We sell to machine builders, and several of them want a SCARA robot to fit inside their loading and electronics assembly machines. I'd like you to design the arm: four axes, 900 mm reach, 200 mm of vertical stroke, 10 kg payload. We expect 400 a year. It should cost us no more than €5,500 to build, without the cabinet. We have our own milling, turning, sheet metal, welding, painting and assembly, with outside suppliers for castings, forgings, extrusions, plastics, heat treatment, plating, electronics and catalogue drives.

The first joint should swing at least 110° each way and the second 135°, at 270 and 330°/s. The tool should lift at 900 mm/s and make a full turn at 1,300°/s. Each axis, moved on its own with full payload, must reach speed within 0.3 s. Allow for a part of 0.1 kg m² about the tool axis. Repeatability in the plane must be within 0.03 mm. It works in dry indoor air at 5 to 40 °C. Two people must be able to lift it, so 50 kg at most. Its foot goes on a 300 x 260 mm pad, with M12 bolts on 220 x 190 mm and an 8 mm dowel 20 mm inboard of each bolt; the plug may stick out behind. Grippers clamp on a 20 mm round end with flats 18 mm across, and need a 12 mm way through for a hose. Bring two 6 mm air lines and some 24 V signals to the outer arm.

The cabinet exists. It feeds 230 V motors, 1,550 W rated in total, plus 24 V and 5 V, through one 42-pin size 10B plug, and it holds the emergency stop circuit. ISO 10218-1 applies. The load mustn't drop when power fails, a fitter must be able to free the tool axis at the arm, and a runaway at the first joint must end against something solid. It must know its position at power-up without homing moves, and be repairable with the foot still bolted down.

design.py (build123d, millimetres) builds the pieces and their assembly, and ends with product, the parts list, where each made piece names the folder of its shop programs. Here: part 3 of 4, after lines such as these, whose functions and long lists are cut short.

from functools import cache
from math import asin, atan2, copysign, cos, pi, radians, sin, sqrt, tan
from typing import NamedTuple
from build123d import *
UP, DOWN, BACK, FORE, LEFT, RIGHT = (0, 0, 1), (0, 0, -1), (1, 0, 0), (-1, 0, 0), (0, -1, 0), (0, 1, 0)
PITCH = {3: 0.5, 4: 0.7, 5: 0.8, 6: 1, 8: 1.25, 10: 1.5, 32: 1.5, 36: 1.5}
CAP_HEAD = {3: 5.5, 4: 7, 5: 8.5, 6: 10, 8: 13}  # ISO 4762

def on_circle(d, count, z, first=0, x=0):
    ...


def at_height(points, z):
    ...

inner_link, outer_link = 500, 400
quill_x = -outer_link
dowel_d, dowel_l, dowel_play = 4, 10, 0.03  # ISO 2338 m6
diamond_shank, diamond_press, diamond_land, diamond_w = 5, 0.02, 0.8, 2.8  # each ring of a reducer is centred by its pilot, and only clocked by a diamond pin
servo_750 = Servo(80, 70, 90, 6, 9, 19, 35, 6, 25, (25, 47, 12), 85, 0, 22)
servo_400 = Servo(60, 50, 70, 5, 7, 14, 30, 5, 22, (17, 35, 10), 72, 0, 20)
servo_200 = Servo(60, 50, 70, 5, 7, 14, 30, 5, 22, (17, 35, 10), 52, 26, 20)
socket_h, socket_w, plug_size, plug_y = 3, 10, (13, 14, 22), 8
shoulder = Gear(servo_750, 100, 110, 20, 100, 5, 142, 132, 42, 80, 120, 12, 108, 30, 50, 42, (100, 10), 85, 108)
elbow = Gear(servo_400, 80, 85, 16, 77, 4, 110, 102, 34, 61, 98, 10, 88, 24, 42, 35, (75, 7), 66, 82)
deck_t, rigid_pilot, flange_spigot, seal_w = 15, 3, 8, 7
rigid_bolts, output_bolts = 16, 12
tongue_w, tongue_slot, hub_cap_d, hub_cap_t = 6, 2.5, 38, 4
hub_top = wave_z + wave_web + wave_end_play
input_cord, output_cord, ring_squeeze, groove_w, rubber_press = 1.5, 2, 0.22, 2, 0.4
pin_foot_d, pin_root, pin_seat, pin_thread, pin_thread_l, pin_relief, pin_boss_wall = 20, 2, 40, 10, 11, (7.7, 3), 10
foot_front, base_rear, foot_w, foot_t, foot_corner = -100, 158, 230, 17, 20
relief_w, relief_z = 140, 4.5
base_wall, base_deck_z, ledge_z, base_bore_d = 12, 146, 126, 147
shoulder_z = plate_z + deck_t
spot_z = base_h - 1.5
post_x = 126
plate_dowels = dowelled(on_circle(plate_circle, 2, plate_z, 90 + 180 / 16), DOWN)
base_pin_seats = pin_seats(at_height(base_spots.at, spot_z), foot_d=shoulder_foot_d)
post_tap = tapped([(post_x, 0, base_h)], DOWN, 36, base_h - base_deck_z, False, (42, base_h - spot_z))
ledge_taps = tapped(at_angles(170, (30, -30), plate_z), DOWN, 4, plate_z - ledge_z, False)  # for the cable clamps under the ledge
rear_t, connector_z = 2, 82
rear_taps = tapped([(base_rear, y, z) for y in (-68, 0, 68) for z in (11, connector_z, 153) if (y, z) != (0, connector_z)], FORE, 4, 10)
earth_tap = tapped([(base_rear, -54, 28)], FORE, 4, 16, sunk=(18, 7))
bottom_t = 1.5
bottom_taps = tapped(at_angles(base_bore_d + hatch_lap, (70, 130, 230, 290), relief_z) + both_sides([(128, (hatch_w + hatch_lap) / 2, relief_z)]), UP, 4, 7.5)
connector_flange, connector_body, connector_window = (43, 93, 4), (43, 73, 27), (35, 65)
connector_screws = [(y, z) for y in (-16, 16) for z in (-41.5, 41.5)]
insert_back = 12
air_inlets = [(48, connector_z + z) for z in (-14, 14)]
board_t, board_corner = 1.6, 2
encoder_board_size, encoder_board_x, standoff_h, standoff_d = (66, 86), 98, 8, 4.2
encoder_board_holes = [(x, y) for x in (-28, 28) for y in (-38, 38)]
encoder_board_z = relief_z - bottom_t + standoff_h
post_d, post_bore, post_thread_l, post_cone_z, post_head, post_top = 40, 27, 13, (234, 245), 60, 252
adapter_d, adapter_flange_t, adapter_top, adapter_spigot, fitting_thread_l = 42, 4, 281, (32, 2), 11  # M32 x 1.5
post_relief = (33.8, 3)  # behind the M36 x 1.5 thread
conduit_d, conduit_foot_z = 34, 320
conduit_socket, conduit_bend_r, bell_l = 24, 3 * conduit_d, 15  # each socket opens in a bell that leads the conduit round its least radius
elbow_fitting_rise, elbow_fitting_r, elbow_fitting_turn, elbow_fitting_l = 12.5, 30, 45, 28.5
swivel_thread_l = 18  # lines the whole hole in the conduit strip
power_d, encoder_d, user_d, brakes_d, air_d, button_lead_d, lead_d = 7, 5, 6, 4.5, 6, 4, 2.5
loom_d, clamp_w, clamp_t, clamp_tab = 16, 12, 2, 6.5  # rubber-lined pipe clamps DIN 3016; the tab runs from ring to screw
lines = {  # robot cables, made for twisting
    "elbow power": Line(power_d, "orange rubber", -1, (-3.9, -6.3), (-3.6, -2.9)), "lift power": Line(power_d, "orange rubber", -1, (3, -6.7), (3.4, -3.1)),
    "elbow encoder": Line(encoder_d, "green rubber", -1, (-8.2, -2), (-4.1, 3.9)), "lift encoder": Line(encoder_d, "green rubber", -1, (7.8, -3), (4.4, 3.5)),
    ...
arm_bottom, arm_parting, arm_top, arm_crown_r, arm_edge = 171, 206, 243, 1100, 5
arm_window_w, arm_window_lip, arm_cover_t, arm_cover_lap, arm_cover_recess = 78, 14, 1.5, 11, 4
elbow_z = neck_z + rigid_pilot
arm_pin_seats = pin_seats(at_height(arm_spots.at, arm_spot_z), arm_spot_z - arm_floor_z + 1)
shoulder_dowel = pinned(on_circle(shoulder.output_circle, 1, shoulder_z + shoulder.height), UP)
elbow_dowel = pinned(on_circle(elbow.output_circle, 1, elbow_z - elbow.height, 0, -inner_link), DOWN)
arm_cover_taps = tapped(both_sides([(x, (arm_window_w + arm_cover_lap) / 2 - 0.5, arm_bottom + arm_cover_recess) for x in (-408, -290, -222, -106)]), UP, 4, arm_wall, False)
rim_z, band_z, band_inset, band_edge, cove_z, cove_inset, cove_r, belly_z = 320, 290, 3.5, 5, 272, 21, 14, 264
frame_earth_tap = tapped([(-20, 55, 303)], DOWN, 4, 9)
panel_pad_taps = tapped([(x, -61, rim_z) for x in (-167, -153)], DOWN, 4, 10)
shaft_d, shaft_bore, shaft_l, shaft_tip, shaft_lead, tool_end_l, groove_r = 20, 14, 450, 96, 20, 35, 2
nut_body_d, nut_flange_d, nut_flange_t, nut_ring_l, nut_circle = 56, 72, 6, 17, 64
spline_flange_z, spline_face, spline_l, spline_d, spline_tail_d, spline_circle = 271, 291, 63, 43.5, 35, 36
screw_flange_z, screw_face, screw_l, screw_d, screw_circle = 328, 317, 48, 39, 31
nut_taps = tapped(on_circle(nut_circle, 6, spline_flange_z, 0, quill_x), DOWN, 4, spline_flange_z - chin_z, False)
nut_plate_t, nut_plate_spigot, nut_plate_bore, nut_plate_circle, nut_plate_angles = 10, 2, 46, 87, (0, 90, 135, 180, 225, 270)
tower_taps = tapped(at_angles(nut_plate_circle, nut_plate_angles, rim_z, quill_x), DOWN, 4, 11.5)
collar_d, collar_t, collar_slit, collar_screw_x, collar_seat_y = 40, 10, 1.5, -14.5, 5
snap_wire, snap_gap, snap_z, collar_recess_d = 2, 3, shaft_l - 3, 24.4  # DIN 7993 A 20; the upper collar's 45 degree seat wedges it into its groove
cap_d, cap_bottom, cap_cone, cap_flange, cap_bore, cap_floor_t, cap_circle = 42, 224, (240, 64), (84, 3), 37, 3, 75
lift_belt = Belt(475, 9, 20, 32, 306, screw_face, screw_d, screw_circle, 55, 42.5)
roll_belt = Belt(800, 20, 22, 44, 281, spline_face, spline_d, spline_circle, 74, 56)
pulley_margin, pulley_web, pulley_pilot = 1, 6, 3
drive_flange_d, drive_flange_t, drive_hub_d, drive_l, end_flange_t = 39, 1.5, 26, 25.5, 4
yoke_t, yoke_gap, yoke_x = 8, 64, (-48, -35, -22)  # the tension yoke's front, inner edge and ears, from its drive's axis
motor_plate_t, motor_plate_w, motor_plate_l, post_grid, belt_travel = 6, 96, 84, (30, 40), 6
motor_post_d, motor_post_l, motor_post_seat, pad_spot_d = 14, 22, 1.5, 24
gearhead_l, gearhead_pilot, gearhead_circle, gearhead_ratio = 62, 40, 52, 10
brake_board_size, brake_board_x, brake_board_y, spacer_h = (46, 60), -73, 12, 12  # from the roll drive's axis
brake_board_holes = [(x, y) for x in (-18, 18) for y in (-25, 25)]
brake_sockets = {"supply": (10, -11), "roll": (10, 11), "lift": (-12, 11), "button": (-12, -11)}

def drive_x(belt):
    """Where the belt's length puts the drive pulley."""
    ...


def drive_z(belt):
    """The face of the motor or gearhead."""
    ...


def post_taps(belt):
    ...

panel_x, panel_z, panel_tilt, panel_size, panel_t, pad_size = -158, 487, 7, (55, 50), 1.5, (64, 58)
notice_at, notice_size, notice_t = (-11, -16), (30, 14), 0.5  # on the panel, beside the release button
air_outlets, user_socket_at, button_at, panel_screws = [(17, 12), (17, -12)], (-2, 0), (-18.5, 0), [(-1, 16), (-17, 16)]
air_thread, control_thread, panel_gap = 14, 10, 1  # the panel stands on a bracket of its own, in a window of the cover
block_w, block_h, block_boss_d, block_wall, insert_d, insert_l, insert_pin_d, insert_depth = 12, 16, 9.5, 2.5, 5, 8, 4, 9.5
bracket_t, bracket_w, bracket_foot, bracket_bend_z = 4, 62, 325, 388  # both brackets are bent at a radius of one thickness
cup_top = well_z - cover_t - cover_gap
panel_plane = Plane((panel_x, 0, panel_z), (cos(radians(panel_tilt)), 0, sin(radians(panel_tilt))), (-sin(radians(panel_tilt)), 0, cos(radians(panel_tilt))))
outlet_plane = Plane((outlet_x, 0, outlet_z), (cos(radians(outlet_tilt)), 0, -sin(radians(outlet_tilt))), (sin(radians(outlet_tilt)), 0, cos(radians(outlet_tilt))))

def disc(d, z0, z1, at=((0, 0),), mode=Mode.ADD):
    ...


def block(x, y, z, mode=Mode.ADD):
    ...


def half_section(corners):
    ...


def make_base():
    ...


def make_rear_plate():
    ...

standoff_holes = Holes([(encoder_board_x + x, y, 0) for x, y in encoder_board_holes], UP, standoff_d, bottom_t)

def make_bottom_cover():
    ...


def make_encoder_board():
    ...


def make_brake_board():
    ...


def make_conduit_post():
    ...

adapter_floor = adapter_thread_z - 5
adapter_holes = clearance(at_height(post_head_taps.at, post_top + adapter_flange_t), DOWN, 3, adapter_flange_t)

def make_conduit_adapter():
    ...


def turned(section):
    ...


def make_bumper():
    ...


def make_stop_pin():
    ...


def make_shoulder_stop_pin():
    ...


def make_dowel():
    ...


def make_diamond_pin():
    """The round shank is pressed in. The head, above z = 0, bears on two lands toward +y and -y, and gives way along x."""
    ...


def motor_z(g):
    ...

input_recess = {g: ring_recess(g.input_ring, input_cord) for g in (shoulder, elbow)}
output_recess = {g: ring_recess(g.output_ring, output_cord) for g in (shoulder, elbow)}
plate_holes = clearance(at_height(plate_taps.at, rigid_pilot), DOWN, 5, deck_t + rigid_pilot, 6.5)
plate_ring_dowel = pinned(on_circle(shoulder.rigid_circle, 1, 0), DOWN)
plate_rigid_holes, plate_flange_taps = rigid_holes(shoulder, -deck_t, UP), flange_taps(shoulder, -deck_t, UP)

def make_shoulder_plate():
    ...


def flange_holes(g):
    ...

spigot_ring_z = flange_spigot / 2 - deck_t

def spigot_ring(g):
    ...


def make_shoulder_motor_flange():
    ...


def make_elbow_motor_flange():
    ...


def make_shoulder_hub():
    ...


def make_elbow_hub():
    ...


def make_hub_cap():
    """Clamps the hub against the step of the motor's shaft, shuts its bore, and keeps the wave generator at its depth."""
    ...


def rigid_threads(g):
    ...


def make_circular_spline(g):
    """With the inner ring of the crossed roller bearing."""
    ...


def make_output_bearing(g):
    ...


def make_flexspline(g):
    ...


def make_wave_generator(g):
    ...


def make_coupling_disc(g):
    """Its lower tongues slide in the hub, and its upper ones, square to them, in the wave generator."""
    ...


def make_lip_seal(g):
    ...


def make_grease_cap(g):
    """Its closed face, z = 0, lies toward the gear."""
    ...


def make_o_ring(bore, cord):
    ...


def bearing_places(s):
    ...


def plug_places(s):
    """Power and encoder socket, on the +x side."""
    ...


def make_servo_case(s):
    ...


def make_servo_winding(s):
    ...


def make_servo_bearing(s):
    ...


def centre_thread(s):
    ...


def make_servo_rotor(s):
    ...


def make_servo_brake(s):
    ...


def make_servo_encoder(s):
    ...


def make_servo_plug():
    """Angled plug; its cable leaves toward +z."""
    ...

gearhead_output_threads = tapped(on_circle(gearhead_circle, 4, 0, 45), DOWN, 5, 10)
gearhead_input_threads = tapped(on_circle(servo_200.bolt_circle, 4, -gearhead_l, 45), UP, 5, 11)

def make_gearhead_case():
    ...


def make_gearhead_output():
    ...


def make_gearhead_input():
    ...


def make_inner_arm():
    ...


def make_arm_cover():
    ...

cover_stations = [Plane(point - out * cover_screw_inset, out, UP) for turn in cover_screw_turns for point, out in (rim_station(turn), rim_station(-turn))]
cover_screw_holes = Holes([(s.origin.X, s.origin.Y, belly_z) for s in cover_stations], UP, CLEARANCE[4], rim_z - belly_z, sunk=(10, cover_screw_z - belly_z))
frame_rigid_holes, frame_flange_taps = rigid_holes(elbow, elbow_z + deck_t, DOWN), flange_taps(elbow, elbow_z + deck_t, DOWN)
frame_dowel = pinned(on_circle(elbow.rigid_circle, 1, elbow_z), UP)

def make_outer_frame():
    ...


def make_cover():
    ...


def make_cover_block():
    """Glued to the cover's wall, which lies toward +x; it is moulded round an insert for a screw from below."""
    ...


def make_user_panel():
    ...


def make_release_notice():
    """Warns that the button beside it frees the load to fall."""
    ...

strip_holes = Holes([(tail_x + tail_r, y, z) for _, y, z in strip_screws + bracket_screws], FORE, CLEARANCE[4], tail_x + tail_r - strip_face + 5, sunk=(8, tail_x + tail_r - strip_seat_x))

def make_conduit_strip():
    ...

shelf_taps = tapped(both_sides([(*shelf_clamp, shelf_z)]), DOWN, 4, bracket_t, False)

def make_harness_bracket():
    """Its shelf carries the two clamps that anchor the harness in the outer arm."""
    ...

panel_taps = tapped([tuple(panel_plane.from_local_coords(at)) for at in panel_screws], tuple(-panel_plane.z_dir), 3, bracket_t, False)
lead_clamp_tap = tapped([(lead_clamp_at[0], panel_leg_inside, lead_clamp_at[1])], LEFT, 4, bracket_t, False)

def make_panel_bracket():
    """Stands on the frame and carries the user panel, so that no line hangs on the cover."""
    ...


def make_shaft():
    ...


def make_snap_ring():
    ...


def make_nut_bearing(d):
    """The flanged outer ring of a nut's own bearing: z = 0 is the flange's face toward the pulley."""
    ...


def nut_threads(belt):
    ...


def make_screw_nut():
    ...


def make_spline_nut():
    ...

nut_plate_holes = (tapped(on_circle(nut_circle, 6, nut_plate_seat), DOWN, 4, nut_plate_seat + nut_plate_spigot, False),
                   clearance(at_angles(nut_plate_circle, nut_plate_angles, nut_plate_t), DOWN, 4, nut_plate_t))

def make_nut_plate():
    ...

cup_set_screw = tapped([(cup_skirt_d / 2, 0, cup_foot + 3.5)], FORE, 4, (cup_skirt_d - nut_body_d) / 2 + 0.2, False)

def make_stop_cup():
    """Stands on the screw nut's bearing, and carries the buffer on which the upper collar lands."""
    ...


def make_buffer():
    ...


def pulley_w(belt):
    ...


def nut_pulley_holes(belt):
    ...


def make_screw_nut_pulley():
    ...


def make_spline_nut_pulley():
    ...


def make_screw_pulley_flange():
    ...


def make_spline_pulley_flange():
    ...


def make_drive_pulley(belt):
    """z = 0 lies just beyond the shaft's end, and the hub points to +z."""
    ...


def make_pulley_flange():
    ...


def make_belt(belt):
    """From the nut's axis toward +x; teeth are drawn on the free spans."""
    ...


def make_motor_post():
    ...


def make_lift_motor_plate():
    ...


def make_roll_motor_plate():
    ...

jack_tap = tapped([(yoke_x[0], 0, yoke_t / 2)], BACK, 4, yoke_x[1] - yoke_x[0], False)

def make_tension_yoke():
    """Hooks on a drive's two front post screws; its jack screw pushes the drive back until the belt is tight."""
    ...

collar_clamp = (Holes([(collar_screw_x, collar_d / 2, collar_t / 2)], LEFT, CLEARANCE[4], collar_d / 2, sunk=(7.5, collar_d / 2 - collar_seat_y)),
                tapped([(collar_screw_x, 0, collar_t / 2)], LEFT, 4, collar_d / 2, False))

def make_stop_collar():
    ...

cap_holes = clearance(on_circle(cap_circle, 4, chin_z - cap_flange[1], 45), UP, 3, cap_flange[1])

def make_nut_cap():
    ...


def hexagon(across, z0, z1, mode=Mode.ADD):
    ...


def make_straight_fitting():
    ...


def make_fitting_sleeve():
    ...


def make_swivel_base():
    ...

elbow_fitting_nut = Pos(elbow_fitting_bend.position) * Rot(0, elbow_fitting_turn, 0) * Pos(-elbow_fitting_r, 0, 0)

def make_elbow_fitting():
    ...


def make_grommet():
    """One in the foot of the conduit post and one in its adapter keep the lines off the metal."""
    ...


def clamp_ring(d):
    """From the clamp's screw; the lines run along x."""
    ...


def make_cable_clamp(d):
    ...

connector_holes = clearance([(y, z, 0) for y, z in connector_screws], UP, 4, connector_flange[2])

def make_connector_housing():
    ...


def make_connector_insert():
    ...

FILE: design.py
def make_connector_lever():
    cheek = [(12, 10), (7, 13), (7, 20), (12, 23), (24, 24), (27, 30), (19, 34), (19, 40), (28, 41), (38, 30), (45, 18), (42, 9), (30, 8)]
    inside = connector_body[0] / 2 + 0.5
    with BuildPart() as p:
        with BuildSketch(Plane.YZ.offset(-inside - 4)) as s:
            Polygon(*cheek[::-1], align=None)
            fillet(s.vertices(), 2.5)
        extrude(amount=2 * inside + 8)
        block((-inside, inside), (0, 39), (0, 45), Mode.SUBTRACT)
        with BuildSketch(Plane.YZ.offset(-12)):
            Polygon((42, 14), (53, 10), (55, 13), (42, 20), align=None)
        extrude(amount=24)
        with Locations((0, 15, 16)):
            Cylinder(3, 2 * inside + 10, rotation=(0, 90, 0), mode=Mode.SUBTRACT)
    return p.part


air_l, control_l, user_plug_l = 16, 14, 14  # behind the panel


def make_air_fitting():
    with BuildPart() as p:
        hexagon(17, 0, 3.5)
        revolve(half_section([(0, -air_l), (air_thread / 2, -air_l, 0.6), (air_thread / 2, 3.5), (6, 3.5), (6, 12.5, 0.5), (4.5, 12.5), (4.5, 14), (5.8, 14), (5.8, 15.5, 0.3), (0, 15.5)]), Axis.Z)
        disc(6.1, -air_l, 16, mode=Mode.SUBTRACT)
    return p.part


def make_user_socket():
    return turned([(0, -control_l), (control_thread / 2, -control_l, 0.5), (control_thread / 2, 0), (7, 0), (7, 5, 0.5), (5.8, 5), (5.8, 9.5, 1.2), (0, 9.5)])


def make_user_plug():
    return turned([(0, -control_l - user_plug_l), (6, -control_l - user_plug_l, 1.5), (6, -control_l, 0.5), (0, -control_l)])


def make_button_body():
    return turned([(0, -control_l), (control_thread / 2, -control_l, 0.5), (control_thread / 2, 0), (7.2, 0), (6.5, 8), (3, 8), (3, 5), (4, 5), (4, 3), (0, 3)])


def make_button_cap():
    return turned([(0, 3), (3.98, 3), (3.98, 5), (2.98, 5), (2.98, 8), (5.6, 8), (5.6, 12, 0.8), (0, 12)])


def make_locknut(d, across, high=3):
    with BuildPart() as p:
        hexagon(across, 0, high)
        disc(d, 0, high, mode=Mode.SUBTRACT)
    return p.part


terminal_t, terminal_l, earth_washer_t = 0.8, 16, 0.5


def make_ring_terminal():
    with BuildPart() as p:
        disc(8, 0, terminal_t)
        block((0, terminal_l), (-2, 2), (0, terminal_t))
        block((terminal_l - 7, terminal_l), (-2, 2), (0, 4))
        disc(4.3, 0, terminal_t, mode=Mode.SUBTRACT)
    return p.part


def make_ring(bore, outside, length):
    return turned([(bore / 2, 0), (outside / 2, 0), (outside / 2, length), (bore / 2, length)])


def make_insert():
    return turned([(2, -insert_l), (insert_d / 2, -insert_l), (insert_d / 2, 0), (2, 0)])


@cache
def make_screw(name):
    """ISO 4762, 7380, 10642 or 4026."""
    standard, size = name.split(" M")
    d, length = map(int, size.split("x"))
    r, tip = d / 2, [(0, -length), (d / 2, -length, min(0.12 * d, 0.6))]
    head, top, key = {
        "ISO4762": ([(r, 0), (CAP_HEAD[d] / 2, 0), (CAP_HEAD[d] / 2, d, 0.1 * d)], d, {3: 2.5, 4: 3, 5: 4, 6: 5, 8: 6}[d]),
        "ISO7380": ([(r, 0), (0.95 * d, 0), (0.95 * d, 0.08 * d), (0.86 * d, 0.22 * d), (0.39 * d, 0.55 * d)], 0.55 * d, 0.62 * d),
        "ISO10642": ([(r, -0.62 * d), (1.12 * d, 0)], 0, 0.62 * d),
        "ISO4026": ([(r, 0)], 0, 0.5 * d)}[standard]
    with BuildPart() as p:
        revolve(half_section([*tip, *head, (0, top)]), Axis.Z)
        hexagon(key, top - 0.45 * d, top, Mode.SUBTRACT)
    return p.part


# ================================================================ where things stand
forearm, quill = Pos(-inner_link, 0, 0), Pos(-inner_link - outer_link, 0, 0)
upside_down = Rot(180, 0, 0)
at_shoulder, at_elbow = Pos(0, 0, shoulder_z), forearm * Pos(0, 0, elbow_z) * upside_down
shoulder_motor = at_shoulder * Pos(0, 0, motor_z(shoulder))
elbow_rotor = at_elbow * Pos(0, 0, motor_z(elbow))
elbow_motor = elbow_rotor * Rot(0, 0, 90)
lift_rotor, gearhead = (forearm * Pos(drive_x(b), 0, drive_z(b)) * upside_down for b in (lift_belt, roll_belt))
roll_rotor = gearhead * Pos(0, 0, -gearhead_l)
lift_motor, roll_motor = lift_rotor * Rot(0, 0, 90), roll_rotor * Rot(0, 0, 180)
belt_motors = lift_motor, roll_motor
lift_plate, roll_plate = (forearm * Pos(drive_x(b), 0, drive_z(b) - motor_plate_t) for b in (lift_belt, roll_belt))
lift_pulley, roll_pulley = (forearm * Pos(drive_x(b), 0, b.z) for b in (lift_belt, roll_belt))
screw_nut, spline_nut = quill * Pos(0, 0, screw_face), quill * Pos(0, 0, spline_face) * upside_down
collars = [quill * Pos(0, 0, shaft_tip + z) for z in (tool_end_l, shaft_l - collar_t)]
rear = Plane.YZ.offset(base_rear).location
connector = rear * Pos(0, connector_z, rear_t)
panel, outlet = forearm * panel_plane.location, forearm * outlet_plane.location
air_places = [rear * Pos(*at, rear_t) for at in air_inlets] + [panel * Pos(*at, panel_t) for at in air_outlets]
air_nut_places = [rear * Pos(*at) * upside_down for at in air_inlets] + [panel * Pos(*at) * upside_down for at in air_outlets]
user_socket, button = (panel * Pos(*at, panel_t) for at in (user_socket_at, button_at))
bumpers = [Pos(p) for p in base_pin_seats.at + arm_pin_seats.at]
buffers = [quill * Pos(0, 0, cup_top), quill * Pos(0, 0, cap_bottom) * upside_down]
hub_caps = [place * Pos(0, 0, hub_top) for place in (at_shoulder, at_elbow)]
dowels = [Pos(p) * Pos(0, 0, -dowel_l / 2) for p in plate_dowels.at]
# Each diamond pin stands with its lands square to the line from its joint's axis
diamond_pins = [place * Plane(hole.at[0], BACK, -Vector(hole.way)).location
                for place, hole in ((at_shoulder, plate_ring_dowel), (Location(), shoulder_dowel), (Location(), elbow_dowel), (forearm, frame_dowel))]
yokes = [plate * Pos(0, 0, motor_plate_t) for plate in (lift_plate, roll_plate)]
blocks = [forearm * station.location for station in cover_stations]
post_seats = [forearm * Pos(x, y, z - motor_post_seat) for b in (lift_belt, roll_belt) for x, y, z in post_taps(b).at]
post_tops = [place * Pos(0, 0, motor_post_l + motor_plate_t) for place in post_seats]
front_posts, rear_posts = post_tops[0:2] + post_tops[4:6], post_tops[2:4] + post_tops[6:8]
encoder_board = Pos(encoder_board_x, 0, encoder_board_z)
brake_board = roll_plate * Pos(brake_board_x, brake_board_y, motor_plate_t + spacer_h)
terminals = [Plane(Vector(earth_tap.at[0]) + Vector(FORE) * earth_tap.sunk[1], UP, BACK).location, forearm * Pos(frame_earth_tap.at[0]) * Rot(0, 0, 180)]
grommets = [Pos(post_x, 0, spot_z - post_thread_l), Pos(post_x, 0, adapter_floor) * upside_down]
base_clamp_turn = 45
base_clamps = [Pos(x, y, ledge_z) * Rot(0, 0, 90 + copysign(90 - base_clamp_turn, y)) * upside_down for x, y, _ in ledge_taps.at]
arm_clamps = [forearm * Pos(x, y, z) * Rot(0, 0, 90 - copysign(90, y)) for x, y, z in shelf_taps.at]
lead_clamp = forearm * Plane(lead_clamp_tap.at[0], UP, RIGHT).location


def plug(motor, s, which, turn):
    return motor * Pos(plug_places(s)[which]) * Pos(socket_h, 0, 0) * Rot(turn, 0, 0)


power_plugs = {"shoulder": plug(shoulder_motor, servo_750, 0, 90), "elbow": plug(elbow_motor, servo_400, 0, -90), "lift": plug(lift_motor, servo_200, 0, 90), "roll": plug(roll_motor, servo_200, 0, -90)}
encoder_plugs = {"shoulder": plug(shoulder_motor, servo_750, 1, -90), "elbow": plug(elbow_motor, servo_400, 1, -90), "lift": plug(lift_motor, servo_200, 1, 90), "roll": plug(roll_motor, servo_200, 1, -90)}


def heads(holes, place=Location(), before=0):
    """Screws in these holes, their heads on the counterbore's floor or so far before the mouth."""
    return [place * Plane(Vector(p) + Vector(holes.way) * (holes.sunk[1] - before), z_dir=-Vector(holes.way)).location for p in holes.at]


def motor_heads(s, motor):
    return [motor * Pos(p) * upside_down for p in on_circle(s.bolt_circle, 4, -s.flange_t, 45)]


def output_heads(g, place):
    return [place * Pos(p) * upside_down for p in on_circle(g.output_circle, output_bolts, g.rigid_h + 2, 15)]


def rings(g, place):
    return place * Pos(0, 0, -input_recess[g][1] / 2), place * Pos(0, 0, g.height + output_recess[g][1] / 2)


def grease_cap_place(g, place):
    return place * Pos(0, 0, g.height + output_recess[g][1])


jack_l = 25
# Threadlocker goes on the screws of reducers, motors, nuts, pulleys and yokes, on the stop pins and on the conduit post; sealant under the hub caps keeps the grease in
fasteners = {
    "Plate screw": ("ISO4762 M5x20", heads(plate_holes, at_shoulder)),
    "Shoulder ring screw": ("ISO4762 M5x20", heads(plate_rigid_holes, at_shoulder)),
    "Shoulder output screw": ("ISO4762 M5x30", output_heads(shoulder, at_shoulder)),
    "Shoulder flange screw": ("ISO4762 M5x20", heads(flange_holes(shoulder)[1], at_shoulder)),
    "Shoulder motor screw": ("ISO4762 M6x20", motor_heads(servo_750, shoulder_motor)),
    "Elbow ring screw": ("ISO4762 M4x20", heads(frame_rigid_holes, forearm)),
    "Elbow output screw": ("ISO4762 M4x25", output_heads(elbow, at_elbow)),
    "Elbow flange screw": ("ISO4762 M4x18", heads(flange_holes(elbow)[1], at_elbow)),
    "Elbow motor screw": ("ISO4762 M5x16", motor_heads(servo_400, elbow_motor)),
    "Hub screw": ("ISO10642 M5x16", [place * Pos(0, 0, hub_cap_t) for place in hub_caps]),
    "Spline bearing screw": ("ISO7380 M4x16", heads(nut_taps, forearm, nut_flange_t)),
    "Screw bearing screw": ("ISO4762 M4x14", heads(nut_plate_holes[0], quill * Pos(0, 0, rim_z), nut_flange_t)),
    "Cup set screw": ("ISO4026 M4x6", heads(cup_set_screw, quill)),
    "Tower screw": ("ISO4762 M4x20", heads(tower_taps, forearm, nut_plate_t)),
    "Spline pulley screw": ("ISO4762 M5x12", heads(nut_pulley_holes(roll_belt), spline_nut * upside_down)),
    "Screw pulley screw": ("ISO4762 M5x12", heads(nut_pulley_holes(lift_belt), screw_nut * upside_down)),
    "Lift motor screw": ("ISO4762 M5x12", motor_heads(servo_200, lift_motor)),
    "Roll motor screw": ("ISO4762 M5x16", motor_heads(servo_200, roll_motor)),
    "Gearhead screw": ("ISO10642 M5x14", heads(gearhead_output_threads, gearhead, motor_plate_t)),
    "Pulley end screw": ("ISO10642 M5x14", [place * upside_down * Pos(0, 0, end_flange_t) for place in (lift_pulley, roll_pulley)]),
    "Post screw": ("ISO4762 M5x40", [place * Pos(0, 0, 1) for place in rear_posts]),
    "Yoke screw": ("ISO4762 M5x45", [place * Pos(0, 0, yoke_t) for place in front_posts]),
    "Jack screw": (f"ISO4762 M4x{jack_l}", [head for place in yokes for head in heads(jack_tap, place, jack_l + servo_200.side / 2 + yoke_x[0])]),
    "Collar screw": ("ISO4762 M4x16", [head for place in collars for head in heads(collar_clamp[0], place)]),
    "Cap screw": ("ISO7380 M3x8", heads(cap_holes, quill)),
    "Cover screw": ("ISO4762 M4x30", heads(cover_screw_holes, forearm)),
    "Strip screw": ("ISO4762 M4x16", heads(strip_holes, forearm)[:4]),
    "Bracket screw": ("ISO4762 M4x14", heads(strip_holes, forearm)[4:]),
    "Panel screw": ("ISO4762 M3x6", heads(panel_taps, forearm, panel_t)),
    "Panel bracket screw": ("ISO4762 M4x12", heads(panel_pad_taps, forearm, bracket_t)),
    "Clamp screw": ("ISO4762 M4x10", [place * Pos(0, 0, clamp_t) for place in (*base_clamps, *arm_clamps, lead_clamp)]),
    "Brake board screw": ("ISO4762 M3x20", [brake_board * Pos(*at, board_t) for at in brake_board_holes]),
    "Encoder board screw": ("ISO4762 M3x6", [encoder_board * Pos(*at, board_t) for at in encoder_board_holes]),
    "Earth screw": ("ISO4762 M4x8", [place * Pos(0, 0, terminal_t + earth_washer_t) for place in terminals]),
    "Adapter screw": ("ISO10642 M3x8", heads(adapter_holes, Pos(post_x, 0, 0))),
    "Rear screw": ("ISO7380 M4x10", heads(rear_taps, before=rear_t)),
    "Connector screw": ("ISO7380 M4x10", heads(connector_holes, connector, rear_t)),
    "Bottom screw": ("ISO7380 M4x8", heads(bottom_taps, before=bottom_t)),
    "Arm cover screw": ("ISO7380 M4x8", heads(arm_cover_taps, before=arm_cover_t)),
}


def screws(name):
    standard, places = fasteners[name]
    return [place * make_screw(standard) for place in places]


def copies_at(places, piece):
    return [place * piece for place in places]


def motor_bearings(s, *motors):
    return copies_at([motor * Pos(0, 0, z) for motor in motors for z in bearing_places(s)], make_servo_bearing(s))


# ================================================================ harness
def spot(body, place, at=(0, 0, 0), way=UP):
    here = (place * Pos(at)).position
    return [body, [round(v, 2) for v in here], [round(v, 3) for v in ((place * Pos(Vector(at) + Vector(way))).position - here).normalized()]]


def in_base(at, way):
    return spot("base", Location(), at, way)


def in_arm(at, way):
    return spot("outer arm", forearm, at, way)


def into(body, place):
    """The end of a cable in an angled plug."""
    return spot(body, place, (plug_size[0] / 2, 0, plug_size[2] - 9), DOWN)


def from_connector(y, z):
    return spot("base", connector, (y, z, -insert_back), DOWN)


def on_encoder_board(at, way):
    return spot("base", encoder_board, (*at, board_t + 2), way)


def on_brake_board(name, way):
    return spot("outer arm", brake_board, (*brake_sockets[name], board_t + 2), way)


def beside(body, place, at, way, offset):
    """A line that lies so far off the middle of its bundle: toward the outside of the arch, and to the right."""
    way = Vector(way).normalized()
    right = (Vector(RIGHT) - way * way.Y).normalized()
    return spot(body, place, Vector(at) + right.cross(way) * offset[0] + right * offset[1], way)


conduit_haunch, conduit_apex = (57, 0, 546), (-145, 0, 627)
# The lines cut the corner in the angled fitting, which gives them a radius of ten diameters there
corner_r, corner_shift = 80, 2
corner_run = (corner_r - elbow_fitting_r) * tan(radians(elbow_fitting_turn / 2))


def along_conduit(offset):
    return [beside("post swivel", Pos(post_x, 0, 0), (0, 0, conduit_foot_z - conduit_socket), UP, offset), beside("post swivel", Location(), conduit_haunch, (-1, 0, 1), offset),
            beside("inner arm", Location(), conduit_apex, FORE, offset)]


def conduit_end(offset):
    return beside("arm swivel", outlet * elbow_fitting_nut, (0, 0, elbow_fitting_l - conduit_socket), DOWN, offset)


def in_loom(name, body, place, *stations):
    """Stations are a point and a way of the right loom's middle; the left loom is its mirror image."""
    line = lines[name]
    return [beside(body, place, (x, line.side * y, z), (a, line.side * b, c), line.in_loom) for (x, y, z), (a, b, c) in stations]


def clamped(clamp):
    """The stations at both faces of a clamp."""
    return [(tuple((clamp * Pos(clamp_ring(loom_d)) * Pos(x, 0, 0)).position), tuple(-clamp.x_axis.direction)) for x in (clamp_w / 2, -clamp_w / 2)]


def hairpin(x, y, low, high):
    """A service loop beside the shoulder motor, with its tip at x."""
    r = (high - low) / 2
    return [((x + r, y, low), FORE), ((x, y, low + r), UP), ((x + r, y, high), BACK)]


# Every lead from the rear plate has a loop, so that the plate draws out 120 mm and is laid aside; a hand then reaches the cell, the board's sockets and the earth lug
loom_loop = [*hairpin(-40, 60, 56, 116), ((14, 60, 116), BACK)]


def through_conduit(name):
    """From the service loop to the clamp on the shelf. Between the two clamps the line lies loose in a greased sleeve, so that the turn of both swivels spreads over 1.2 m."""
    in_bore = lines[name].in_bore
    at_corner = in_bore[0] + corner_shift, in_bore[1]
    return [*in_loom(name, "base", Location(), *loom_loop, *clamped(base_clamps[0]), ((94, 14, 116), (1, -0.3, 0))), beside("base", grommets[0], (0, 0, 3), UP, in_bore), *along_conduit(in_bore),
            beside("arm swivel", outlet * elbow_fitting_nut, (0, 0, corner_run), DOWN, at_corner), beside("arm swivel", outlet, (0, 0, elbow_fitting_rise - corner_run), DOWN, at_corner),
            *in_loom(name, "outer arm", forearm, ((-27, 35, 409), (-1, 0.6, -0.2))), *in_loom(name, "outer arm", Location(), *clamped(arm_clamps[0]))]


def cable(d, finish, *points):
    return {"d": d, "finish": finish, "through": list(points)}


def conduit_line(name, before, *after):
    return cable(lines[name].d, lines[name].finish, *before, *through_conduit(name), *after)


if __name__ == "__main__":
    assembly = Compound(children=[
        # Base
        Location() * make_base(),  # Base-1
        rear * make_rear_plate(),  # Rear plate-1
        *screws("Rear screw"),  # Rear screw
        connector * make_connector_housing(),  # Connector housing-1
        connector * make_connector_insert(),  # Connector insert-1
        *copies_at([connector, connector * Rot(0, 0, 180)], make_connector_lever()),  # Connector lever
        *screws("Connector screw"),  # Connector screw

        *copies_at([connector * Pos(*at, connector_flange[2]) for at in connector_screws], make_locknut(4, 7, 3.2)),  # Connector nut
        *copies_at(air_places, make_air_fitting()),  # Air fitting
        *copies_at(air_nut_places, make_locknut(air_thread, 17)),  # Air fitting nut
        Pos(0, 0, relief_z - bottom_t) * make_bottom_cover(),  # Bottom cover-1
        *screws("Bottom screw"),  # Bottom screw
        *copies_at([Pos(p) for p in at_height(standoff_holes.at, relief_z - bottom_t)], make_ring(3, standoff_d, standoff_h)),  # Standoff
        encoder_board * make_encoder_board(),  # Encoder board-1
        *screws("Encoder board screw"),  # Encoder board screw
        *copies_at(terminals, make_ring_terminal()),  # Earth terminal
        *copies_at([place * Pos(0, 0, terminal_t) for place in terminals], make_ring(4.3, 8, earth_washer_t)),  # Earth washer
        *screws("Earth screw"),  # Earth screw
        Pos(post_x, 0, 0) * make_conduit_post(),  # Conduit post-1
        Pos(post_x, 0, 0) * make_conduit_adapter(),  # Conduit adapter-1
        *screws("Adapter screw"),  # Adapter screw
        Pos(post_x, 0, adapter_top) * make_straight_fitting(),  # Straight fitting-1
        Pos(post_x, 0, adapter_top) * make_fitting_sleeve(),  # Fitting sleeve-1
        *copies_at(bumpers, make_bumper()),  # Bumper
        *copies_at(bumpers[:2], make_shoulder_stop_pin()),  # Shoulder stop pin
        *copies_at(bumpers[2:], make_stop_pin()),  # Stop pin
        *copies_at(dowels, make_dowel()),  # Dowel
        *copies_at(diamond_pins, make_diamond_pin()),  # Diamond pin
        # Shoulder
        at_shoulder * make_shoulder_plate(),  # Shoulder plate-1
        *screws("Plate screw"),  # Plate screw
        at_shoulder * make_circular_spline(shoulder),  # Shoulder circular spline-1
        at_shoulder * make_output_bearing(shoulder),  # Shoulder output bearing-1
        at_shoulder * make_flexspline(shoulder),  # Shoulder flexspline-1
        at_shoulder * make_wave_generator(shoulder),  # Shoulder wave generator-1
        *screws("Shoulder ring screw"),  # Shoulder ring screw
        *screws("Shoulder output screw"),  # Shoulder output screw
        rings(shoulder, at_shoulder)[0] * make_o_ring(shoulder.input_ring, input_cord),  # Shoulder input O-ring-1
        rings(shoulder, at_shoulder)[1] * make_o_ring(shoulder.output_ring, output_cord),  # Shoulder output O-ring-1
        at_shoulder * make_shoulder_motor_flange(),  # Shoulder motor flange-1
        *screws("Shoulder flange screw"),  # Shoulder flange screw
        at_shoulder * Pos(0, 0, flange_spigot - deck_t - seal_w) * make_lip_seal(shoulder),  # Shoulder lip seal-1
        at_shoulder * Pos(0, 0, spigot_ring_z) * make_o_ring(spigot_ring(shoulder), input_cord),  # Shoulder flange O-ring-1
        grease_cap_place(shoulder, at_shoulder) * make_grease_cap(shoulder),  # Shoulder grease cap-1
        at_shoulder * make_shoulder_hub(),  # Shoulder hub-1
        at_shoulder * make_coupling_disc(shoulder),  # Shoulder coupling disc-1
        *copies_at(hub_caps, make_hub_cap()),  # Hub cap
        *screws("Hub screw"),  # Hub screw
        shoulder_motor * make_servo_case(servo_750),  # Shoulder motor case-1
        shoulder_motor * make_servo_winding(servo_750),  # Shoulder stator-1
        shoulder_motor * make_servo_rotor(servo_750),  # Shoulder rotor-1
        *motor_bearings(servo_750, shoulder_motor),  # Shoulder motor bearing
        shoulder_motor * make_servo_encoder(servo_750),  # Shoulder encoder-1
        *copies_at([power_plugs["shoulder"], encoder_plugs["shoulder"]], make_servo_plug()),  # Shoulder plug
        *screws("Shoulder motor screw"),  # Shoulder motor screw
        # Inner arm
        Location() * make_inner_arm(),  # Inner arm-1
        Pos(0, 0, arm_bottom + arm_cover_recess - arm_cover_t) * make_arm_cover(),  # Arm cover-1
        *screws("Arm cover screw"),  # Arm cover screw
        # Elbow
        at_elbow * make_circular_spline(elbow),  # Elbow circular spline-1
        at_elbow * make_output_bearing(elbow),  # Elbow output bearing-1
        at_elbow * make_flexspline(elbow),  # Elbow flexspline-1
        at_elbow * make_wave_generator(elbow),  # Elbow wave generator-1
        *screws("Elbow ring screw"),  # Elbow ring screw
        *screws("Elbow output screw"),  # Elbow output screw
        rings(elbow, at_elbow)[0] * make_o_ring(elbow.input_ring, input_cord),  # Elbow input O-ring-1
        rings(elbow, at_elbow)[1] * make_o_ring(elbow.output_ring, output_cord),  # Elbow output O-ring-1
        at_elbow * make_elbow_motor_flange(),  # Elbow motor flange-1
        *screws("Elbow flange screw"),  # Elbow flange screw
        at_elbow * Pos(0, 0, flange_spigot - deck_t - seal_w) * make_lip_seal(elbow),  # Elbow lip seal-1
        at_elbow * Pos(0, 0, spigot_ring_z) * make_o_ring(spigot_ring(elbow), input_cord),  # Elbow flange O-ring-1
        grease_cap_place(elbow, at_elbow) * make_grease_cap(elbow),  # Elbow grease cap-1
        at_elbow * make_elbow_hub(),  # Elbow hub-1
        at_elbow * make_coupling_disc(elbow),  # Elbow coupling disc-1
        elbow_motor * make_servo_case(servo_400),  # Elbow motor case-1
        elbow_motor * make_servo_winding(servo_400),  # Elbow stator-1
        elbow_rotor * make_servo_rotor(servo_400),  # Elbow rotor-1
        *motor_bearings(servo_400, elbow_motor),  # Elbow motor bearing
        elbow_motor * make_servo_encoder(servo_400),  # Elbow encoder-1
        *copies_at([power_plugs["elbow"], encoder_plugs["elbow"]], make_servo_plug()),  # Elbow plug
        *screws("Elbow motor screw"),  # Elbow motor screw
        # Outer arm and shaft
        forearm * make_outer_frame(),  # Outer frame-1
        quill * Pos(0, 0, shaft_tip) * make_shaft(),  # Shaft-1
        *copies_at(collars, make_stop_collar()),  # Stop collar
        *screws("Collar screw"),  # Collar screw
        quill * Pos(0, 0, shaft_tip + snap_z) * make_snap_ring(),  # Snap ring-1
        *copies_at(buffers, make_buffer()),  # Buffer
        spline_nut * make_spline_nut(),  # Spline nut-1
        quill * Pos(0, 0, spline_flange_z + nut_flange_t) * upside_down * make_nut_bearing(spline_d),  # Spline nut bearing-1
        *screws("Spline bearing screw"),  # Spline bearing screw
        spline_nut * upside_down * make_spline_nut_pulley(),  # Spline nut pulley-1
        *copies_at([quill * Pos(0, 0, roll_belt.z) * upside_down, quill * Pos(0, 0, roll_belt.z + pulley_w(roll_belt))], make_spline_pulley_flange()),  # Spline pulley flange
        *screws("Spline pulley screw"),  # Spline pulley screw
        screw_nut * make_screw_nut(),  # Screw nut-1
        quill * Pos(0, 0, screw_flange_z) * make_nut_bearing(screw_d),  # Screw nut bearing-1
        *screws("Screw bearing screw"),  # Screw bearing screw
        screw_nut * upside_down * make_screw_nut_pulley(),  # Screw nut pulley-1
        quill * Pos(0, 0, lift_belt.z) * upside_down * make_screw_pulley_flange(),  # Screw pulley flange-1
        *screws("Screw pulley screw"),  # Screw pulley screw
        quill * Pos(0, 0, rim_z) * make_nut_plate(),  # Nut plate-1
        *screws("Tower screw"),  # Tower screw
        quill * make_stop_cup(),  # Stop cup-1
        *screws("Cup set screw"),  # Cup set screw
        quill * make_nut_cap(),  # Nut cap-1
        *screws("Cap screw"),  # Cap screw
        # Lift and roll drives; of each motor piece the first is the lift's. The flat belly leaves no pocket, so both motors stand shaft down.
        *copies_at(belt_motors, make_servo_case(servo_200)),  # Belt motor case
        *copies_at(belt_motors, make_servo_winding(servo_200)),  # Belt motor stator
        *copies_at([lift_rotor, roll_rotor], make_servo_rotor(servo_200)),  # Belt motor rotor
        *motor_bearings(servo_200, *belt_motors),  # Belt motor bearing
        *copies_at(belt_motors, make_servo_brake(servo_200)),  # Belt motor brake
        *copies_at(belt_motors, make_servo_encoder(servo_200)),  # Belt motor encoder
        *copies_at([plugs[axis] for axis in ("lift", "roll") for plugs in (power_plugs, encoder_plugs)], make_servo_plug()),  # Belt motor plug
        *screws("Lift motor screw"),  # Lift motor screw
        *screws("Roll motor screw"),  # Roll motor screw
        gearhead * make_gearhead_case(),  # Gearhead case-1
        gearhead * make_gearhead_input(),  # Gearhead sun-1
        gearhead * make_gearhead_output(),  # Gearhead carrier-1
        *screws("Gearhead screw"),  # Gearhead screw
        lift_plate * make_lift_motor_plate(),  # Lift motor plate-1
        roll_plate * make_roll_motor_plate(),  # Roll motor plate-1
        *copies_at(post_seats, make_motor_post()),  # Motor post
        *copies_at(rear_posts, make_ring(5.3, 10, 1)),  # Post washer
        *screws("Post screw"),  # Post screw
        *copies_at(yokes, make_tension_yoke()),  # Tension yoke
        *screws("Yoke screw"),  # Yoke screw
        *screws("Jack screw"),  # Jack screw
        lift_pulley * make_drive_pulley(lift_belt),  # Lift pulley-1
        roll_pulley * make_drive_pulley(roll_belt),  # Roll pulley-1
        *copies_at([lift_pulley * upside_down, roll_pulley * upside_down], make_pulley_flange()),  # Pulley flange
        *screws("Pulley end screw"),  # Pulley end screw
        quill * Pos(0, 0, lift_belt.z + pulley_margin) * make_belt(lift_belt),  # Lift belt-1
        quill * Pos(0, 0, roll_belt.z + pulley_margin) * make_belt(roll_belt),  # Roll belt-1
        brake_board * make_brake_board(),  # Brake board-1
        *copies_at([brake_board * Pos(*at, -spacer_h) for at in brake_board_holes], make_ring(3.2, 6, spacer_h)),  # Board spacer
        *screws("Brake board screw"),  # Brake board screw
        # Cover, panel and conduit strip
        forearm * make_cover(),  # Cover-1
        *copies_at(blocks, make_cover_block()),  # Cover block
        *copies_at([place * upside_down for place in blocks], make_insert()),  # Cover insert
        *screws("Cover screw"),  # Cover screw
        panel * make_user_panel(),  # User panel-1
        *screws("Panel screw"),  # Panel screw
        panel * Pos(*notice_at, panel_t) * make_release_notice(),  # Release notice-1
        forearm * make_panel_bracket(),  # Panel bracket-1
        *screws("Panel bracket screw"),  # Panel bracket screw
        user_socket * make_user_socket(),  # User socket-1
        user_socket * make_user_plug(),  # User plug-1
        button * make_button_body(),  # Brake button-1
        button * make_button_cap(),  # Brake button cap-1
        *copies_at([panel * Pos(*at, -bracket_t) * upside_down for at in (user_socket_at, button_at)], make_locknut(control_thread, 13)),  # Control nut
        forearm * make_conduit_strip(),  # Conduit strip-1
        *screws("Strip screw"),  # Strip screw
        outlet * make_swivel_base(),  # Swivel base-1
        outlet * make_elbow_fitting(),  # Angled fitting-1
        forearm * make_harness_bracket(),  # Harness bracket-1
        *screws("Bracket screw"),  # Bracket screw
        *copies_at(grommets, make_grommet()),  # Grommet
        *copies_at(base_clamps + arm_clamps, make_cable_clamp(loom_d)),  # Cable clamp
        lead_clamp * make_cable_clamp(button_lead_d),  # Lead clamp-1
        *screws("Clamp screw"),  # Clamp screw
    ])

    def each(*names):
        """Every copy of these pieces; a name with a number is one copy."""
        counts = {"Connector lever": 2, "Connector nut": 4, "Standoff": 4, "Shoulder motor bearing": 2, "Elbow motor bearing": 2, "Shoulder plug": 2, "Elbow plug": 2, "Belt motor case": 2, "Belt motor stator": 2,
                  "Belt motor bearing": 4, "Belt motor brake": 2, "Belt motor encoder": 2, "Belt motor plug": 4, "Motor post": 8, "Post washer": 4, "Tension yoke": 2, "Spline pulley flange": 2, "Board spacer": 4, "Cover block": 8,
                  "Cover insert": 8, "Bumper": 4, "Shoulder stop pin": 2, "Stop pin": 2, "Buffer": 2, "Cable clamp": 4, "Control nut": 2, "Stop collar": 2, "Dowel": 2, "Diamond pin": 4,
                  **{name: len(places) for name, (_, places) in fasteners.items()}}
        return [copy for name in names for copy in ([name] if name[-1].isdigit() else some(name, 1, counts.get(name, 1)))]

    def some(name, first, last):
        return [f"{name}-{k}" for k in range(first, last + 1)]

    def put(way, travel, *names):
        return {"put": [copy for name in names for copy in ([name] if name[0] == "@" else each(name))], "from": list(way), "travel": travel}

    def first(*names):
        return {"put": each(*names)}

    def made(name, material, finish, threads=()):
        return {name: {"folder": name.lower().replace(" ", "_"), "material": material, "finish": finish, **({"threads": threads} if threads else {})}}

    def bought(name, what, finish, grams, *threads, material="steel"):
        return {name: {"bought": what, "finish": finish, "material": material, "grams": grams, **({"threads": [t for group in threads for t in group]} if threads else {})}}

    def female(h):
        return [{"male": False, "d": h.d, "pitch": PITCH[h.d], "from": list(p), "to": list(Vector(p) + Vector(h.way) * h.depth)} for p in h.at]

    def under_pin(h):
        return female(h._replace(at=[(x, y, z - pin_seat) for x, y, z in h.at], depth=h.depth - pin_seat))

    def fine(male, d, pitch, length):
        return [{"male": male, "d": d, "pitch": pitch, "from": [0, 0, 0], "to": [0, 0, length]}]

    def servo(case, stem, what, s, grams):
        return {**bought(f"{case} case", what, "black paint", grams[0], material="aluminium"), **bought(f"{stem} stator", what, "copper", grams[1]),
                **bought(f"{stem} rotor", what, "steel", grams[2], female(centre_thread(s))), **bought(f"{case} bearing", what, "steel", grams[3]),
                **bought(f"{stem} encoder", what, "dark grey plastic", grams[4], material="PBT-GF30"), **bought(f"{stem} plug", what, "black plastic", 10, material="PBT-GF30")}

    def reducer(stem, what, g, grams):
        return {**bought(f"{stem} circular spline", what, "steel", grams[0], female(rigid_threads(g))), **bought(f"{stem} output bearing", what, "blackened steel", grams[1]),
                **bought(f"{stem} flexspline", what, "steel", grams[2]), **bought(f"{stem} wave generator", what, "steel", grams[3]), **bought(f"{stem} coupling disc", what, "steel", grams[4]),
                f"{stem} input O-ring": {"bought": f"ORING {g.input_ring}x{input_cord}"}, f"{stem} output O-ring": {"bought": f"ORING {g.output_ring}x{output_cord}"},
                f"{stem} flange O-ring": {"bought": f"ORING {spigot_ring(g):g}x{input_cord}"},
                **bought(f"{stem} lip seal", f"radial shaft seal {g.hub_d} x {g.seal_d} x {seal_w}", "black rubber", 7, material="rubber NBR"),
                **bought(f"{stem} grease cap", "sealing end cap VK {} x {}".format(*g.grease_cap), "black rubber", grams[5], material="rubber NBR")}

    def hinge(name, on, moves, x, z, limit=None):
        return {"name": name, "type": "hinge", "on": on, "moves": moves, "at": [round(x, 3), 0, z], "axis": list(UP), **({"range": [-limit, limit]} if limit else {})}

    def motor_step(stem):
        return first(f"{stem} motor case", f"{stem} stator", f"{stem} rotor", f"{stem} motor bearing", f"{stem} encoder")

    def belt_motor(k):
        return [f"Belt motor {part}-{k}" for part in ("case", "stator", "rotor", "brake", "encoder")] + some("Belt motor bearing", 2 * k - 1, 2 * k)

    def drive_steps(stem, out, k):
        back = [-v for v in out]
        return [{"group": f"{stem} sealed flange", "steps": [first(f"{stem} motor flange"), put(out, 12, f"{stem} lip seal"), put(out, 8, f"{stem} flange O-ring")]},
                {"group": f"{stem} drive", "steps": [motor_step(stem), put(out, 40, f"@{stem} sealed flange"), put(back, 25, f"{stem} motor screw"), put(out, 40, f"{stem} hub"),
                                                     put(out, 15, f"{stem} coupling disc"), put(out, 15, f"{stem} wave generator"), put(out, 15, f"Hub cap-{k}"), put(out, 25, f"Hub screw-{k}")]}]

    def tension_steps(k):
        return [{"group": f"yoke {k}", "steps": [first(f"Tension yoke-{k}"), put(FORE, 30, f"Jack screw-{k}")]}, put(FORE, 15, f"@yoke {k}"),
                put(UP, 10, *some("Post washer", 2 * k - 1, 2 * k)), put(UP, 55, *some("Post screw", 2 * k - 1, 2 * k), *some("Yoke screw", 2 * k - 1, 2 * k))]

    motor_750 = "AC servo motor 230 V 750 W 2.39 N m, 80 flange, 17-bit absolute encoder, with plugs"
    motor_400 = "AC servo motor 230 V 400 W 1.27 N m, 60 flange, 17-bit absolute encoder, with plugs"
    motor_200 = "AC servo motor 230 V 200 W 0.64 N m, 60 flange, 24 V 0.64 N m holding brake, 17-bit absolute encoder, with plugs"
    planetary = "planetary gearbox size 60, 10:1, low backlash, 700 N radial load"
    # Shaft and both nuts are sold as one matched ball screw spline. The screw nut stays on the shaft; the spline nut has caged balls and is listed apart because it is fitted first
    ball_screw = "rotary-nut ball screw 20 x 20 on a hollow spline shaft 450 long"
    ball_spline = "rotary ball spline nut 20 with its support bearing"
    socket_10b = "heavy-duty connector size 10B, bulkhead housing with two levers and a 42-pin insert 250 V 10 A"
    straight_fitting, angled_fitting = (f"swivel conduit fitting NW29 with bell mouth, M32 x 1.5, {shape}" for shape in ("straight", "45 degrees"))
    user_connector = "8-pin panel socket M10 x 0.75 with dust cap and a keyed plug behind, 30 V 1.5 A"
    push_button = "panel push button 10 mm, two poles, 24 V 1 A, momentary"
    white, black, grey_paint = "#e4e5ec paint", "#1c1c1c paint", "#77797c paint"
    lift_x, roll_x, shaft_x = (drive_x(lift_belt) - inner_link, drive_x(roll_belt) - inner_link, quill_x - inner_link)
    post_thread = [{"male": True, "d": post_tap.d, "pitch": PITCH[post_tap.d], "from": [0, 0, spot_z - post_thread_l], "to": [0, 0, spot_z - post_relief[1]]}]
    pin_tail = [{"male": True, "d": pin_thread, "pitch": PITCH[pin_thread], "from": [0, 0, -pin_seat - pin_thread_l], "to": [0, 0, -pin_seat - pin_relief[1]]}]
    normal, under = list(panel_plane.z_dir), list(-panel_plane.z_dir)

    product = {
        "name": "Four-axis SCARA robot, 900 mm, 10 kg",
        "yearly": 400,
        "pieces": {
            **made("Base", "aluminium A356", white, female(post_tap) + under_pin(base_pin_seats)), **made("Inner arm", "aluminium A356", white, under_pin(arm_pin_seats)), **made("Outer frame", "aluminium A356", black), **made("Conduit strip", "aluminium A356", black),
            **made("Cover", "ABS", "#e4e5ec plastic"), **made("Cover block", "ABS", "white plastic"), **made("Nut cap", "acetal (POM)", "#e4e5ec plastic"),
            **made("Bumper", "TPU", "#e4e5ec plastic"), **made("Buffer", "TPU", "#e4e5ec plastic"), **made("Stop pin", "alloy steel 42CrMo4", "blackened steel", pin_tail),
            **made("Shoulder stop pin", "alloy steel 42CrMo4", "blackened steel", pin_tail),
            **made("Rear plate", "stainless steel 304", "stainless steel"), **made("User panel", "stainless steel 304", "stainless steel"), **made("Bottom cover", "steel DC01", "zinc steel"),
            **made("Arm cover", "steel DC01", white), **made("Harness bracket", "mild steel S235", "zinc steel"), **made("Panel bracket", "mild steel S235", "zinc steel"),
            **made("Conduit post", "aluminium 6061-T6", black, post_thread), **made("Conduit adapter", "aluminium 6061-T6", black),
            **made("Shoulder plate", "aluminium 6061-T6", "dark grey anodised aluminium"), **made("Shoulder hub", "steel C45", "blackened steel"), **made("Elbow hub", "steel C45", "blackened steel"),
            **made("Hub cap", "steel C45", "blackened steel"), **made("Stop cup", "free-cutting steel 11SMnPb30", "blackened steel"), **made("Tension yoke", "mild steel S235", "zinc steel"),
            **{name: piece for stem in ("Shoulder motor flange", "Elbow motor flange", "Nut plate", "Screw nut pulley", "Spline nut pulley", "Screw pulley flange", "Spline pulley flange", "Pulley flange", "Motor post")
               for name, piece in made(stem, "aluminium 6061-T6", "aluminium").items()},
            **made("Lift motor plate", "mild steel S235", "zinc steel"), **made("Roll motor plate", "mild steel S235", "zinc steel"), **made("Stop collar", "stainless steel 303", "stainless steel"),
            **made("Encoder board", "FR4", "green plastic"), **made("Brake board", "FR4", "green plastic"),
            **servo("Shoulder motor", "Shoulder", motor_750, servo_750, (480, 950, 520, 70, 110)), **servo("Elbow motor", "Elbow", motor_400, servo_400, (250, 460, 250, 30, 70)),
            **servo("Belt motor", "Belt motor", motor_200, servo_200, (200, 260, 190, 30, 70)), **bought("Belt motor brake", motor_200, "dark grey paint", 380),
            **reducer("Shoulder", "strain wave reducer size 32, 100:1, hat type with crossed roller bearing and Oldham coupling", shoulder, (1210, 760, 260, 350, 32, 65)),
            **reducer("Elbow", "strain wave reducer size 25, 80:1, hat type with crossed roller bearing and Oldham coupling", elbow, (590, 335, 150, 175, 24, 35)),
            **bought("Gearhead case", planetary, "steel", 680, female(gearhead_output_threads), female(gearhead_input_threads)), **bought("Gearhead sun", planetary, "steel", 90),
            **bought("Gearhead carrier", planetary, "steel", 180, female(centre_thread(servo_200))),
            **bought("Shaft", ball_screw, "chrome", 545), **bought("Screw nut", ball_screw, "steel", 240, female(nut_threads(lift_belt))), **bought("Screw nut bearing", ball_screw, "steel", 210),
            **bought("Spline nut", ball_spline, "steel", 340, female(nut_threads(roll_belt))), **bought("Spline nut bearing", ball_spline, "steel", 180),
            **{name: piece for stem, b, grams in (("Lift", lift_belt, (17, 42)), ("Roll", roll_belt, (64, 50))) for name, piece in {
                **bought(f"{stem} belt", f"toothed belt {b.length}-5MGT-{b.width}", "black rubber", grams[0], material="rubber CR"),
                **bought(f"{stem} pulley", f"timing pulley {b.drive_teeth}-5MGT-{b.width}, flanged on the hub side, bore 14 H7 with keyway", "aluminium", grams[1], material="aluminium")}.items()},
            **bought("Connector housing", socket_10b, grey_paint, 130, material="aluminium"), **bought("Connector insert", socket_10b, "grey plastic", 70, material="PC"),
            **bought("Connector lever", socket_10b, "#8b8d90 plastic", 20, material="PC"),
            **bought("Straight fitting", straight_fitting, "#222222 plastic", 15, fine(True, 32, 1.5, -fitting_thread_l), material="PA6"), **bought("Fitting sleeve", straight_fitting, "#222222 plastic", 20, material="PA6"),
            **bought("Swivel base", angled_fitting, "#222222 plastic", 14, fine(True, 32, 1.5, -swivel_thread_l), material="PA6"), **bought("Angled fitting", angled_fitting, "#222222 plastic", 38, material="PA6"),
            **bought("Air fitting", "push-in bulkhead union for 6 mm tube, M14 x 1", "chrome", 22, fine(True, air_thread, 1, -air_l), material="brass"),
            **bought("Air fitting nut", "locknut M14 x 1", "chrome", 3, fine(False, air_thread, 1, 3), material="brass"),
            **bought("User socket", user_connector, "#55575a plastic", 9, fine(True, control_thread, 0.75, -control_l), material="brass"), **bought("User plug", user_connector, "black plastic", 3, material="PA6"),
            **bought("Brake button", push_button, "black plastic", 4, fine(True, control_thread, 0.75, -control_l), material="PA6"), **bought("Brake button cap", push_button, "#e0453f plastic", 1, material="PA6"),
            **bought("Control nut", "locknut M10 x 0.75", "chrome", 2, fine(False, control_thread, 0.75, 3), material="brass"),
            **bought("Release notice", "self-adhesive polycarbonate label 30 x 14 x 0.5, printed: Load will fall. Hold it first.", "#f2c230 plastic", 0.3, material="PC"),
            **bought("Earth terminal", "crimp ring terminal M4", "brass", 1, material="copper"), **bought("Grommet", f"push-in cable grommet for a {post_bore} mm bore", "black rubber", 4, material="rubber EPDM"),
            **bought("Cable clamp", f"rubber-lined pipe clamp DIN 3016, {loom_d} x {clamp_w}, for M4", "black rubber", 8),
            **bought("Lead clamp", f"rubber-lined pipe clamp DIN 3016, {button_lead_d} x {clamp_w}, for M4", "black rubber", 3),
            "Snap ring": {"bought": "round wire circlip DIN 7993 A 20", "finish": "steel", "material": "spring steel", "grams": 1.5, "flexible": True}, "Dowel": {"bought": f"ISO2338 {dowel_d}x{dowel_l}"},
            **bought("Diamond pin", f"diamond locating pin {dowel_d} x {dowel_l}, hardened, press-fit shank {diamond_shank} p6", "steel", 1.1),
            **bought("Board spacer", f"nylon spacer 6 x 3.2 x {spacer_h}", "white plastic", 0.3, material="PA6"),
            "Standoff": {"bought": f"STANDOFF M3x{standoff_h}"}, "Post washer": {"bought": "ISO7089 M5"}, "Cover insert": {"bought": f"INSERT M4x{insert_l}"},
            "Connector nut": {"bought": "ISO4032 M4"}, **bought("Earth washer", "serrated lock washer DIN 6798 A 4.3", "zinc steel", 0.2),
            **{name: {"bought": standard} for name, (standard, _) in fasteners.items()},
        },
        "bodies": {
            "base": ["Base-1"],
            "shoulder rotor": each("Shoulder rotor", "Shoulder hub", "Shoulder coupling disc", "Shoulder wave generator", "Hub cap-1", "Hub screw-1"),
            "inner arm": each("Inner arm", "Arm cover", "Arm cover screw", "Shoulder output bearing", "Shoulder flexspline", "Shoulder output screw", "Shoulder output O-ring",
                              "Elbow output bearing", "Elbow flexspline", "Elbow output screw", "Elbow output O-ring", "Shoulder grease cap", "Elbow grease cap", *some("Diamond pin", 2, 3), *some("Bumper", 3, 4), "Stop pin"),
            "elbow rotor": each("Elbow rotor", "Elbow hub", "Elbow coupling disc", "Elbow wave generator", "Hub cap-2", "Hub screw-2"),
            "outer arm": each("Outer frame", "Elbow circular spline", "Elbow ring screw", "Elbow input O-ring", "Elbow motor flange", "Elbow flange screw", "Elbow lip seal", "Elbow flange O-ring", "Elbow motor case",
                              "Elbow stator", "Elbow motor bearing", "Elbow encoder", "Elbow plug", "Elbow motor screw", "Spline nut bearing", "Spline bearing screw", "Screw nut bearing",
                              "Screw bearing screw", "Nut plate", "Tower screw", "Stop cup", "Cup set screw", "Nut cap", "Cap screw", "Belt motor case", "Belt motor stator", "Belt motor bearing", "Belt motor brake",
                              "Belt motor encoder", "Belt motor plug", "Lift motor screw", "Roll motor screw", "Gearhead case", "Gearhead screw", "Lift motor plate", "Roll motor plate",
                              "Motor post", "Post washer", "Post screw", "Lift belt", "Roll belt", "Brake board", "Board spacer", "Brake board screw", "Cover", "Cover block", "Cover insert",
                              "Cover screw", "User panel", "Release notice", "Panel screw", "Panel bracket", "Panel bracket screw", "User socket", "Brake button", "Brake button cap", "Control nut", *some("Air fitting", 3, 4),
                              *some("Air fitting nut", 3, 4), "Conduit strip", "Strip screw", "Swivel base", "Harness bracket", "Bracket screw", "Earth terminal-2", "Earth washer-2", "Earth screw-2",
                              *some("Cable clamp", 3, 4), "Lead clamp", *some("Clamp screw", 3, 5), "Diamond pin-4", "Buffer", "Tension yoke", "Yoke screw", "Jack screw", "User plug"),
            "post swivel": each("Fitting sleeve"),
            "arm swivel": each("Angled fitting"),
            "spline nut": each("Spline nut", "Spline nut pulley", "Spline pulley flange", "Spline pulley screw"),
            "shaft": each("Shaft", "Stop collar", "Collar screw", "Snap ring"),
            "screw nut": each("Screw nut", "Screw nut pulley", "Screw pulley flange", "Screw pulley screw"),
            "lift rotor": each("Belt motor rotor-1", "Lift pulley", "Pulley flange-1", "Pulley end screw-1"),
            "roll pulley": each("Gearhead carrier", "Roll pulley", "Pulley flange-2", "Pulley end screw-2"),
            "roll rotor": each("Belt motor rotor-2", "Gearhead sun"),
        },
        "joins": [
            *([copy, "Bottom cover-1", "press"] for copy in each("Standoff")),
            *([f"{stem} lip seal-1", f"{stem} motor flange-1", "press"] for stem in ("Shoulder", "Elbow")),
            *([f"{stem} grease cap-1", "Inner arm-1", "press"] for stem in ("Shoulder", "Elbow")),
            *([pin, copy, "press"] for pin, copy in zip(each("Dowel", "Diamond pin"), each("Base", "Base", "Shoulder plate", "Inner arm", "Inner arm", "Outer frame"))),
            *([bumper, pin, "glue"] for bumper, pin in zip(each("Bumper"), each("Shoulder stop pin", "Stop pin"))),
            ["Buffer-1", "Stop cup-1", "press"], ["Buffer-2", "Nut cap-1", "press"],
            *([copy, "Spline nut pulley-1", "press"] for copy in each("Spline pulley flange")), ["Screw pulley flange-1", "Screw nut pulley-1", "press"],
            *([copy, "Cover-1", "glue"] for copy in each("Cover block")),
            *([copy, insert, "overmould"] for insert, copy in zip(each("Cover insert"), each("Cover block"))),
            *([copy, "Shaft-1", "clamp"] for copy in each("Stop collar")),
            ["Grommet-1", "Conduit post-1", "press"], ["Grommet-2", "Conduit adapter-1", "press"],
            ["Release notice-1", "User panel-1", "glue"],
        ],
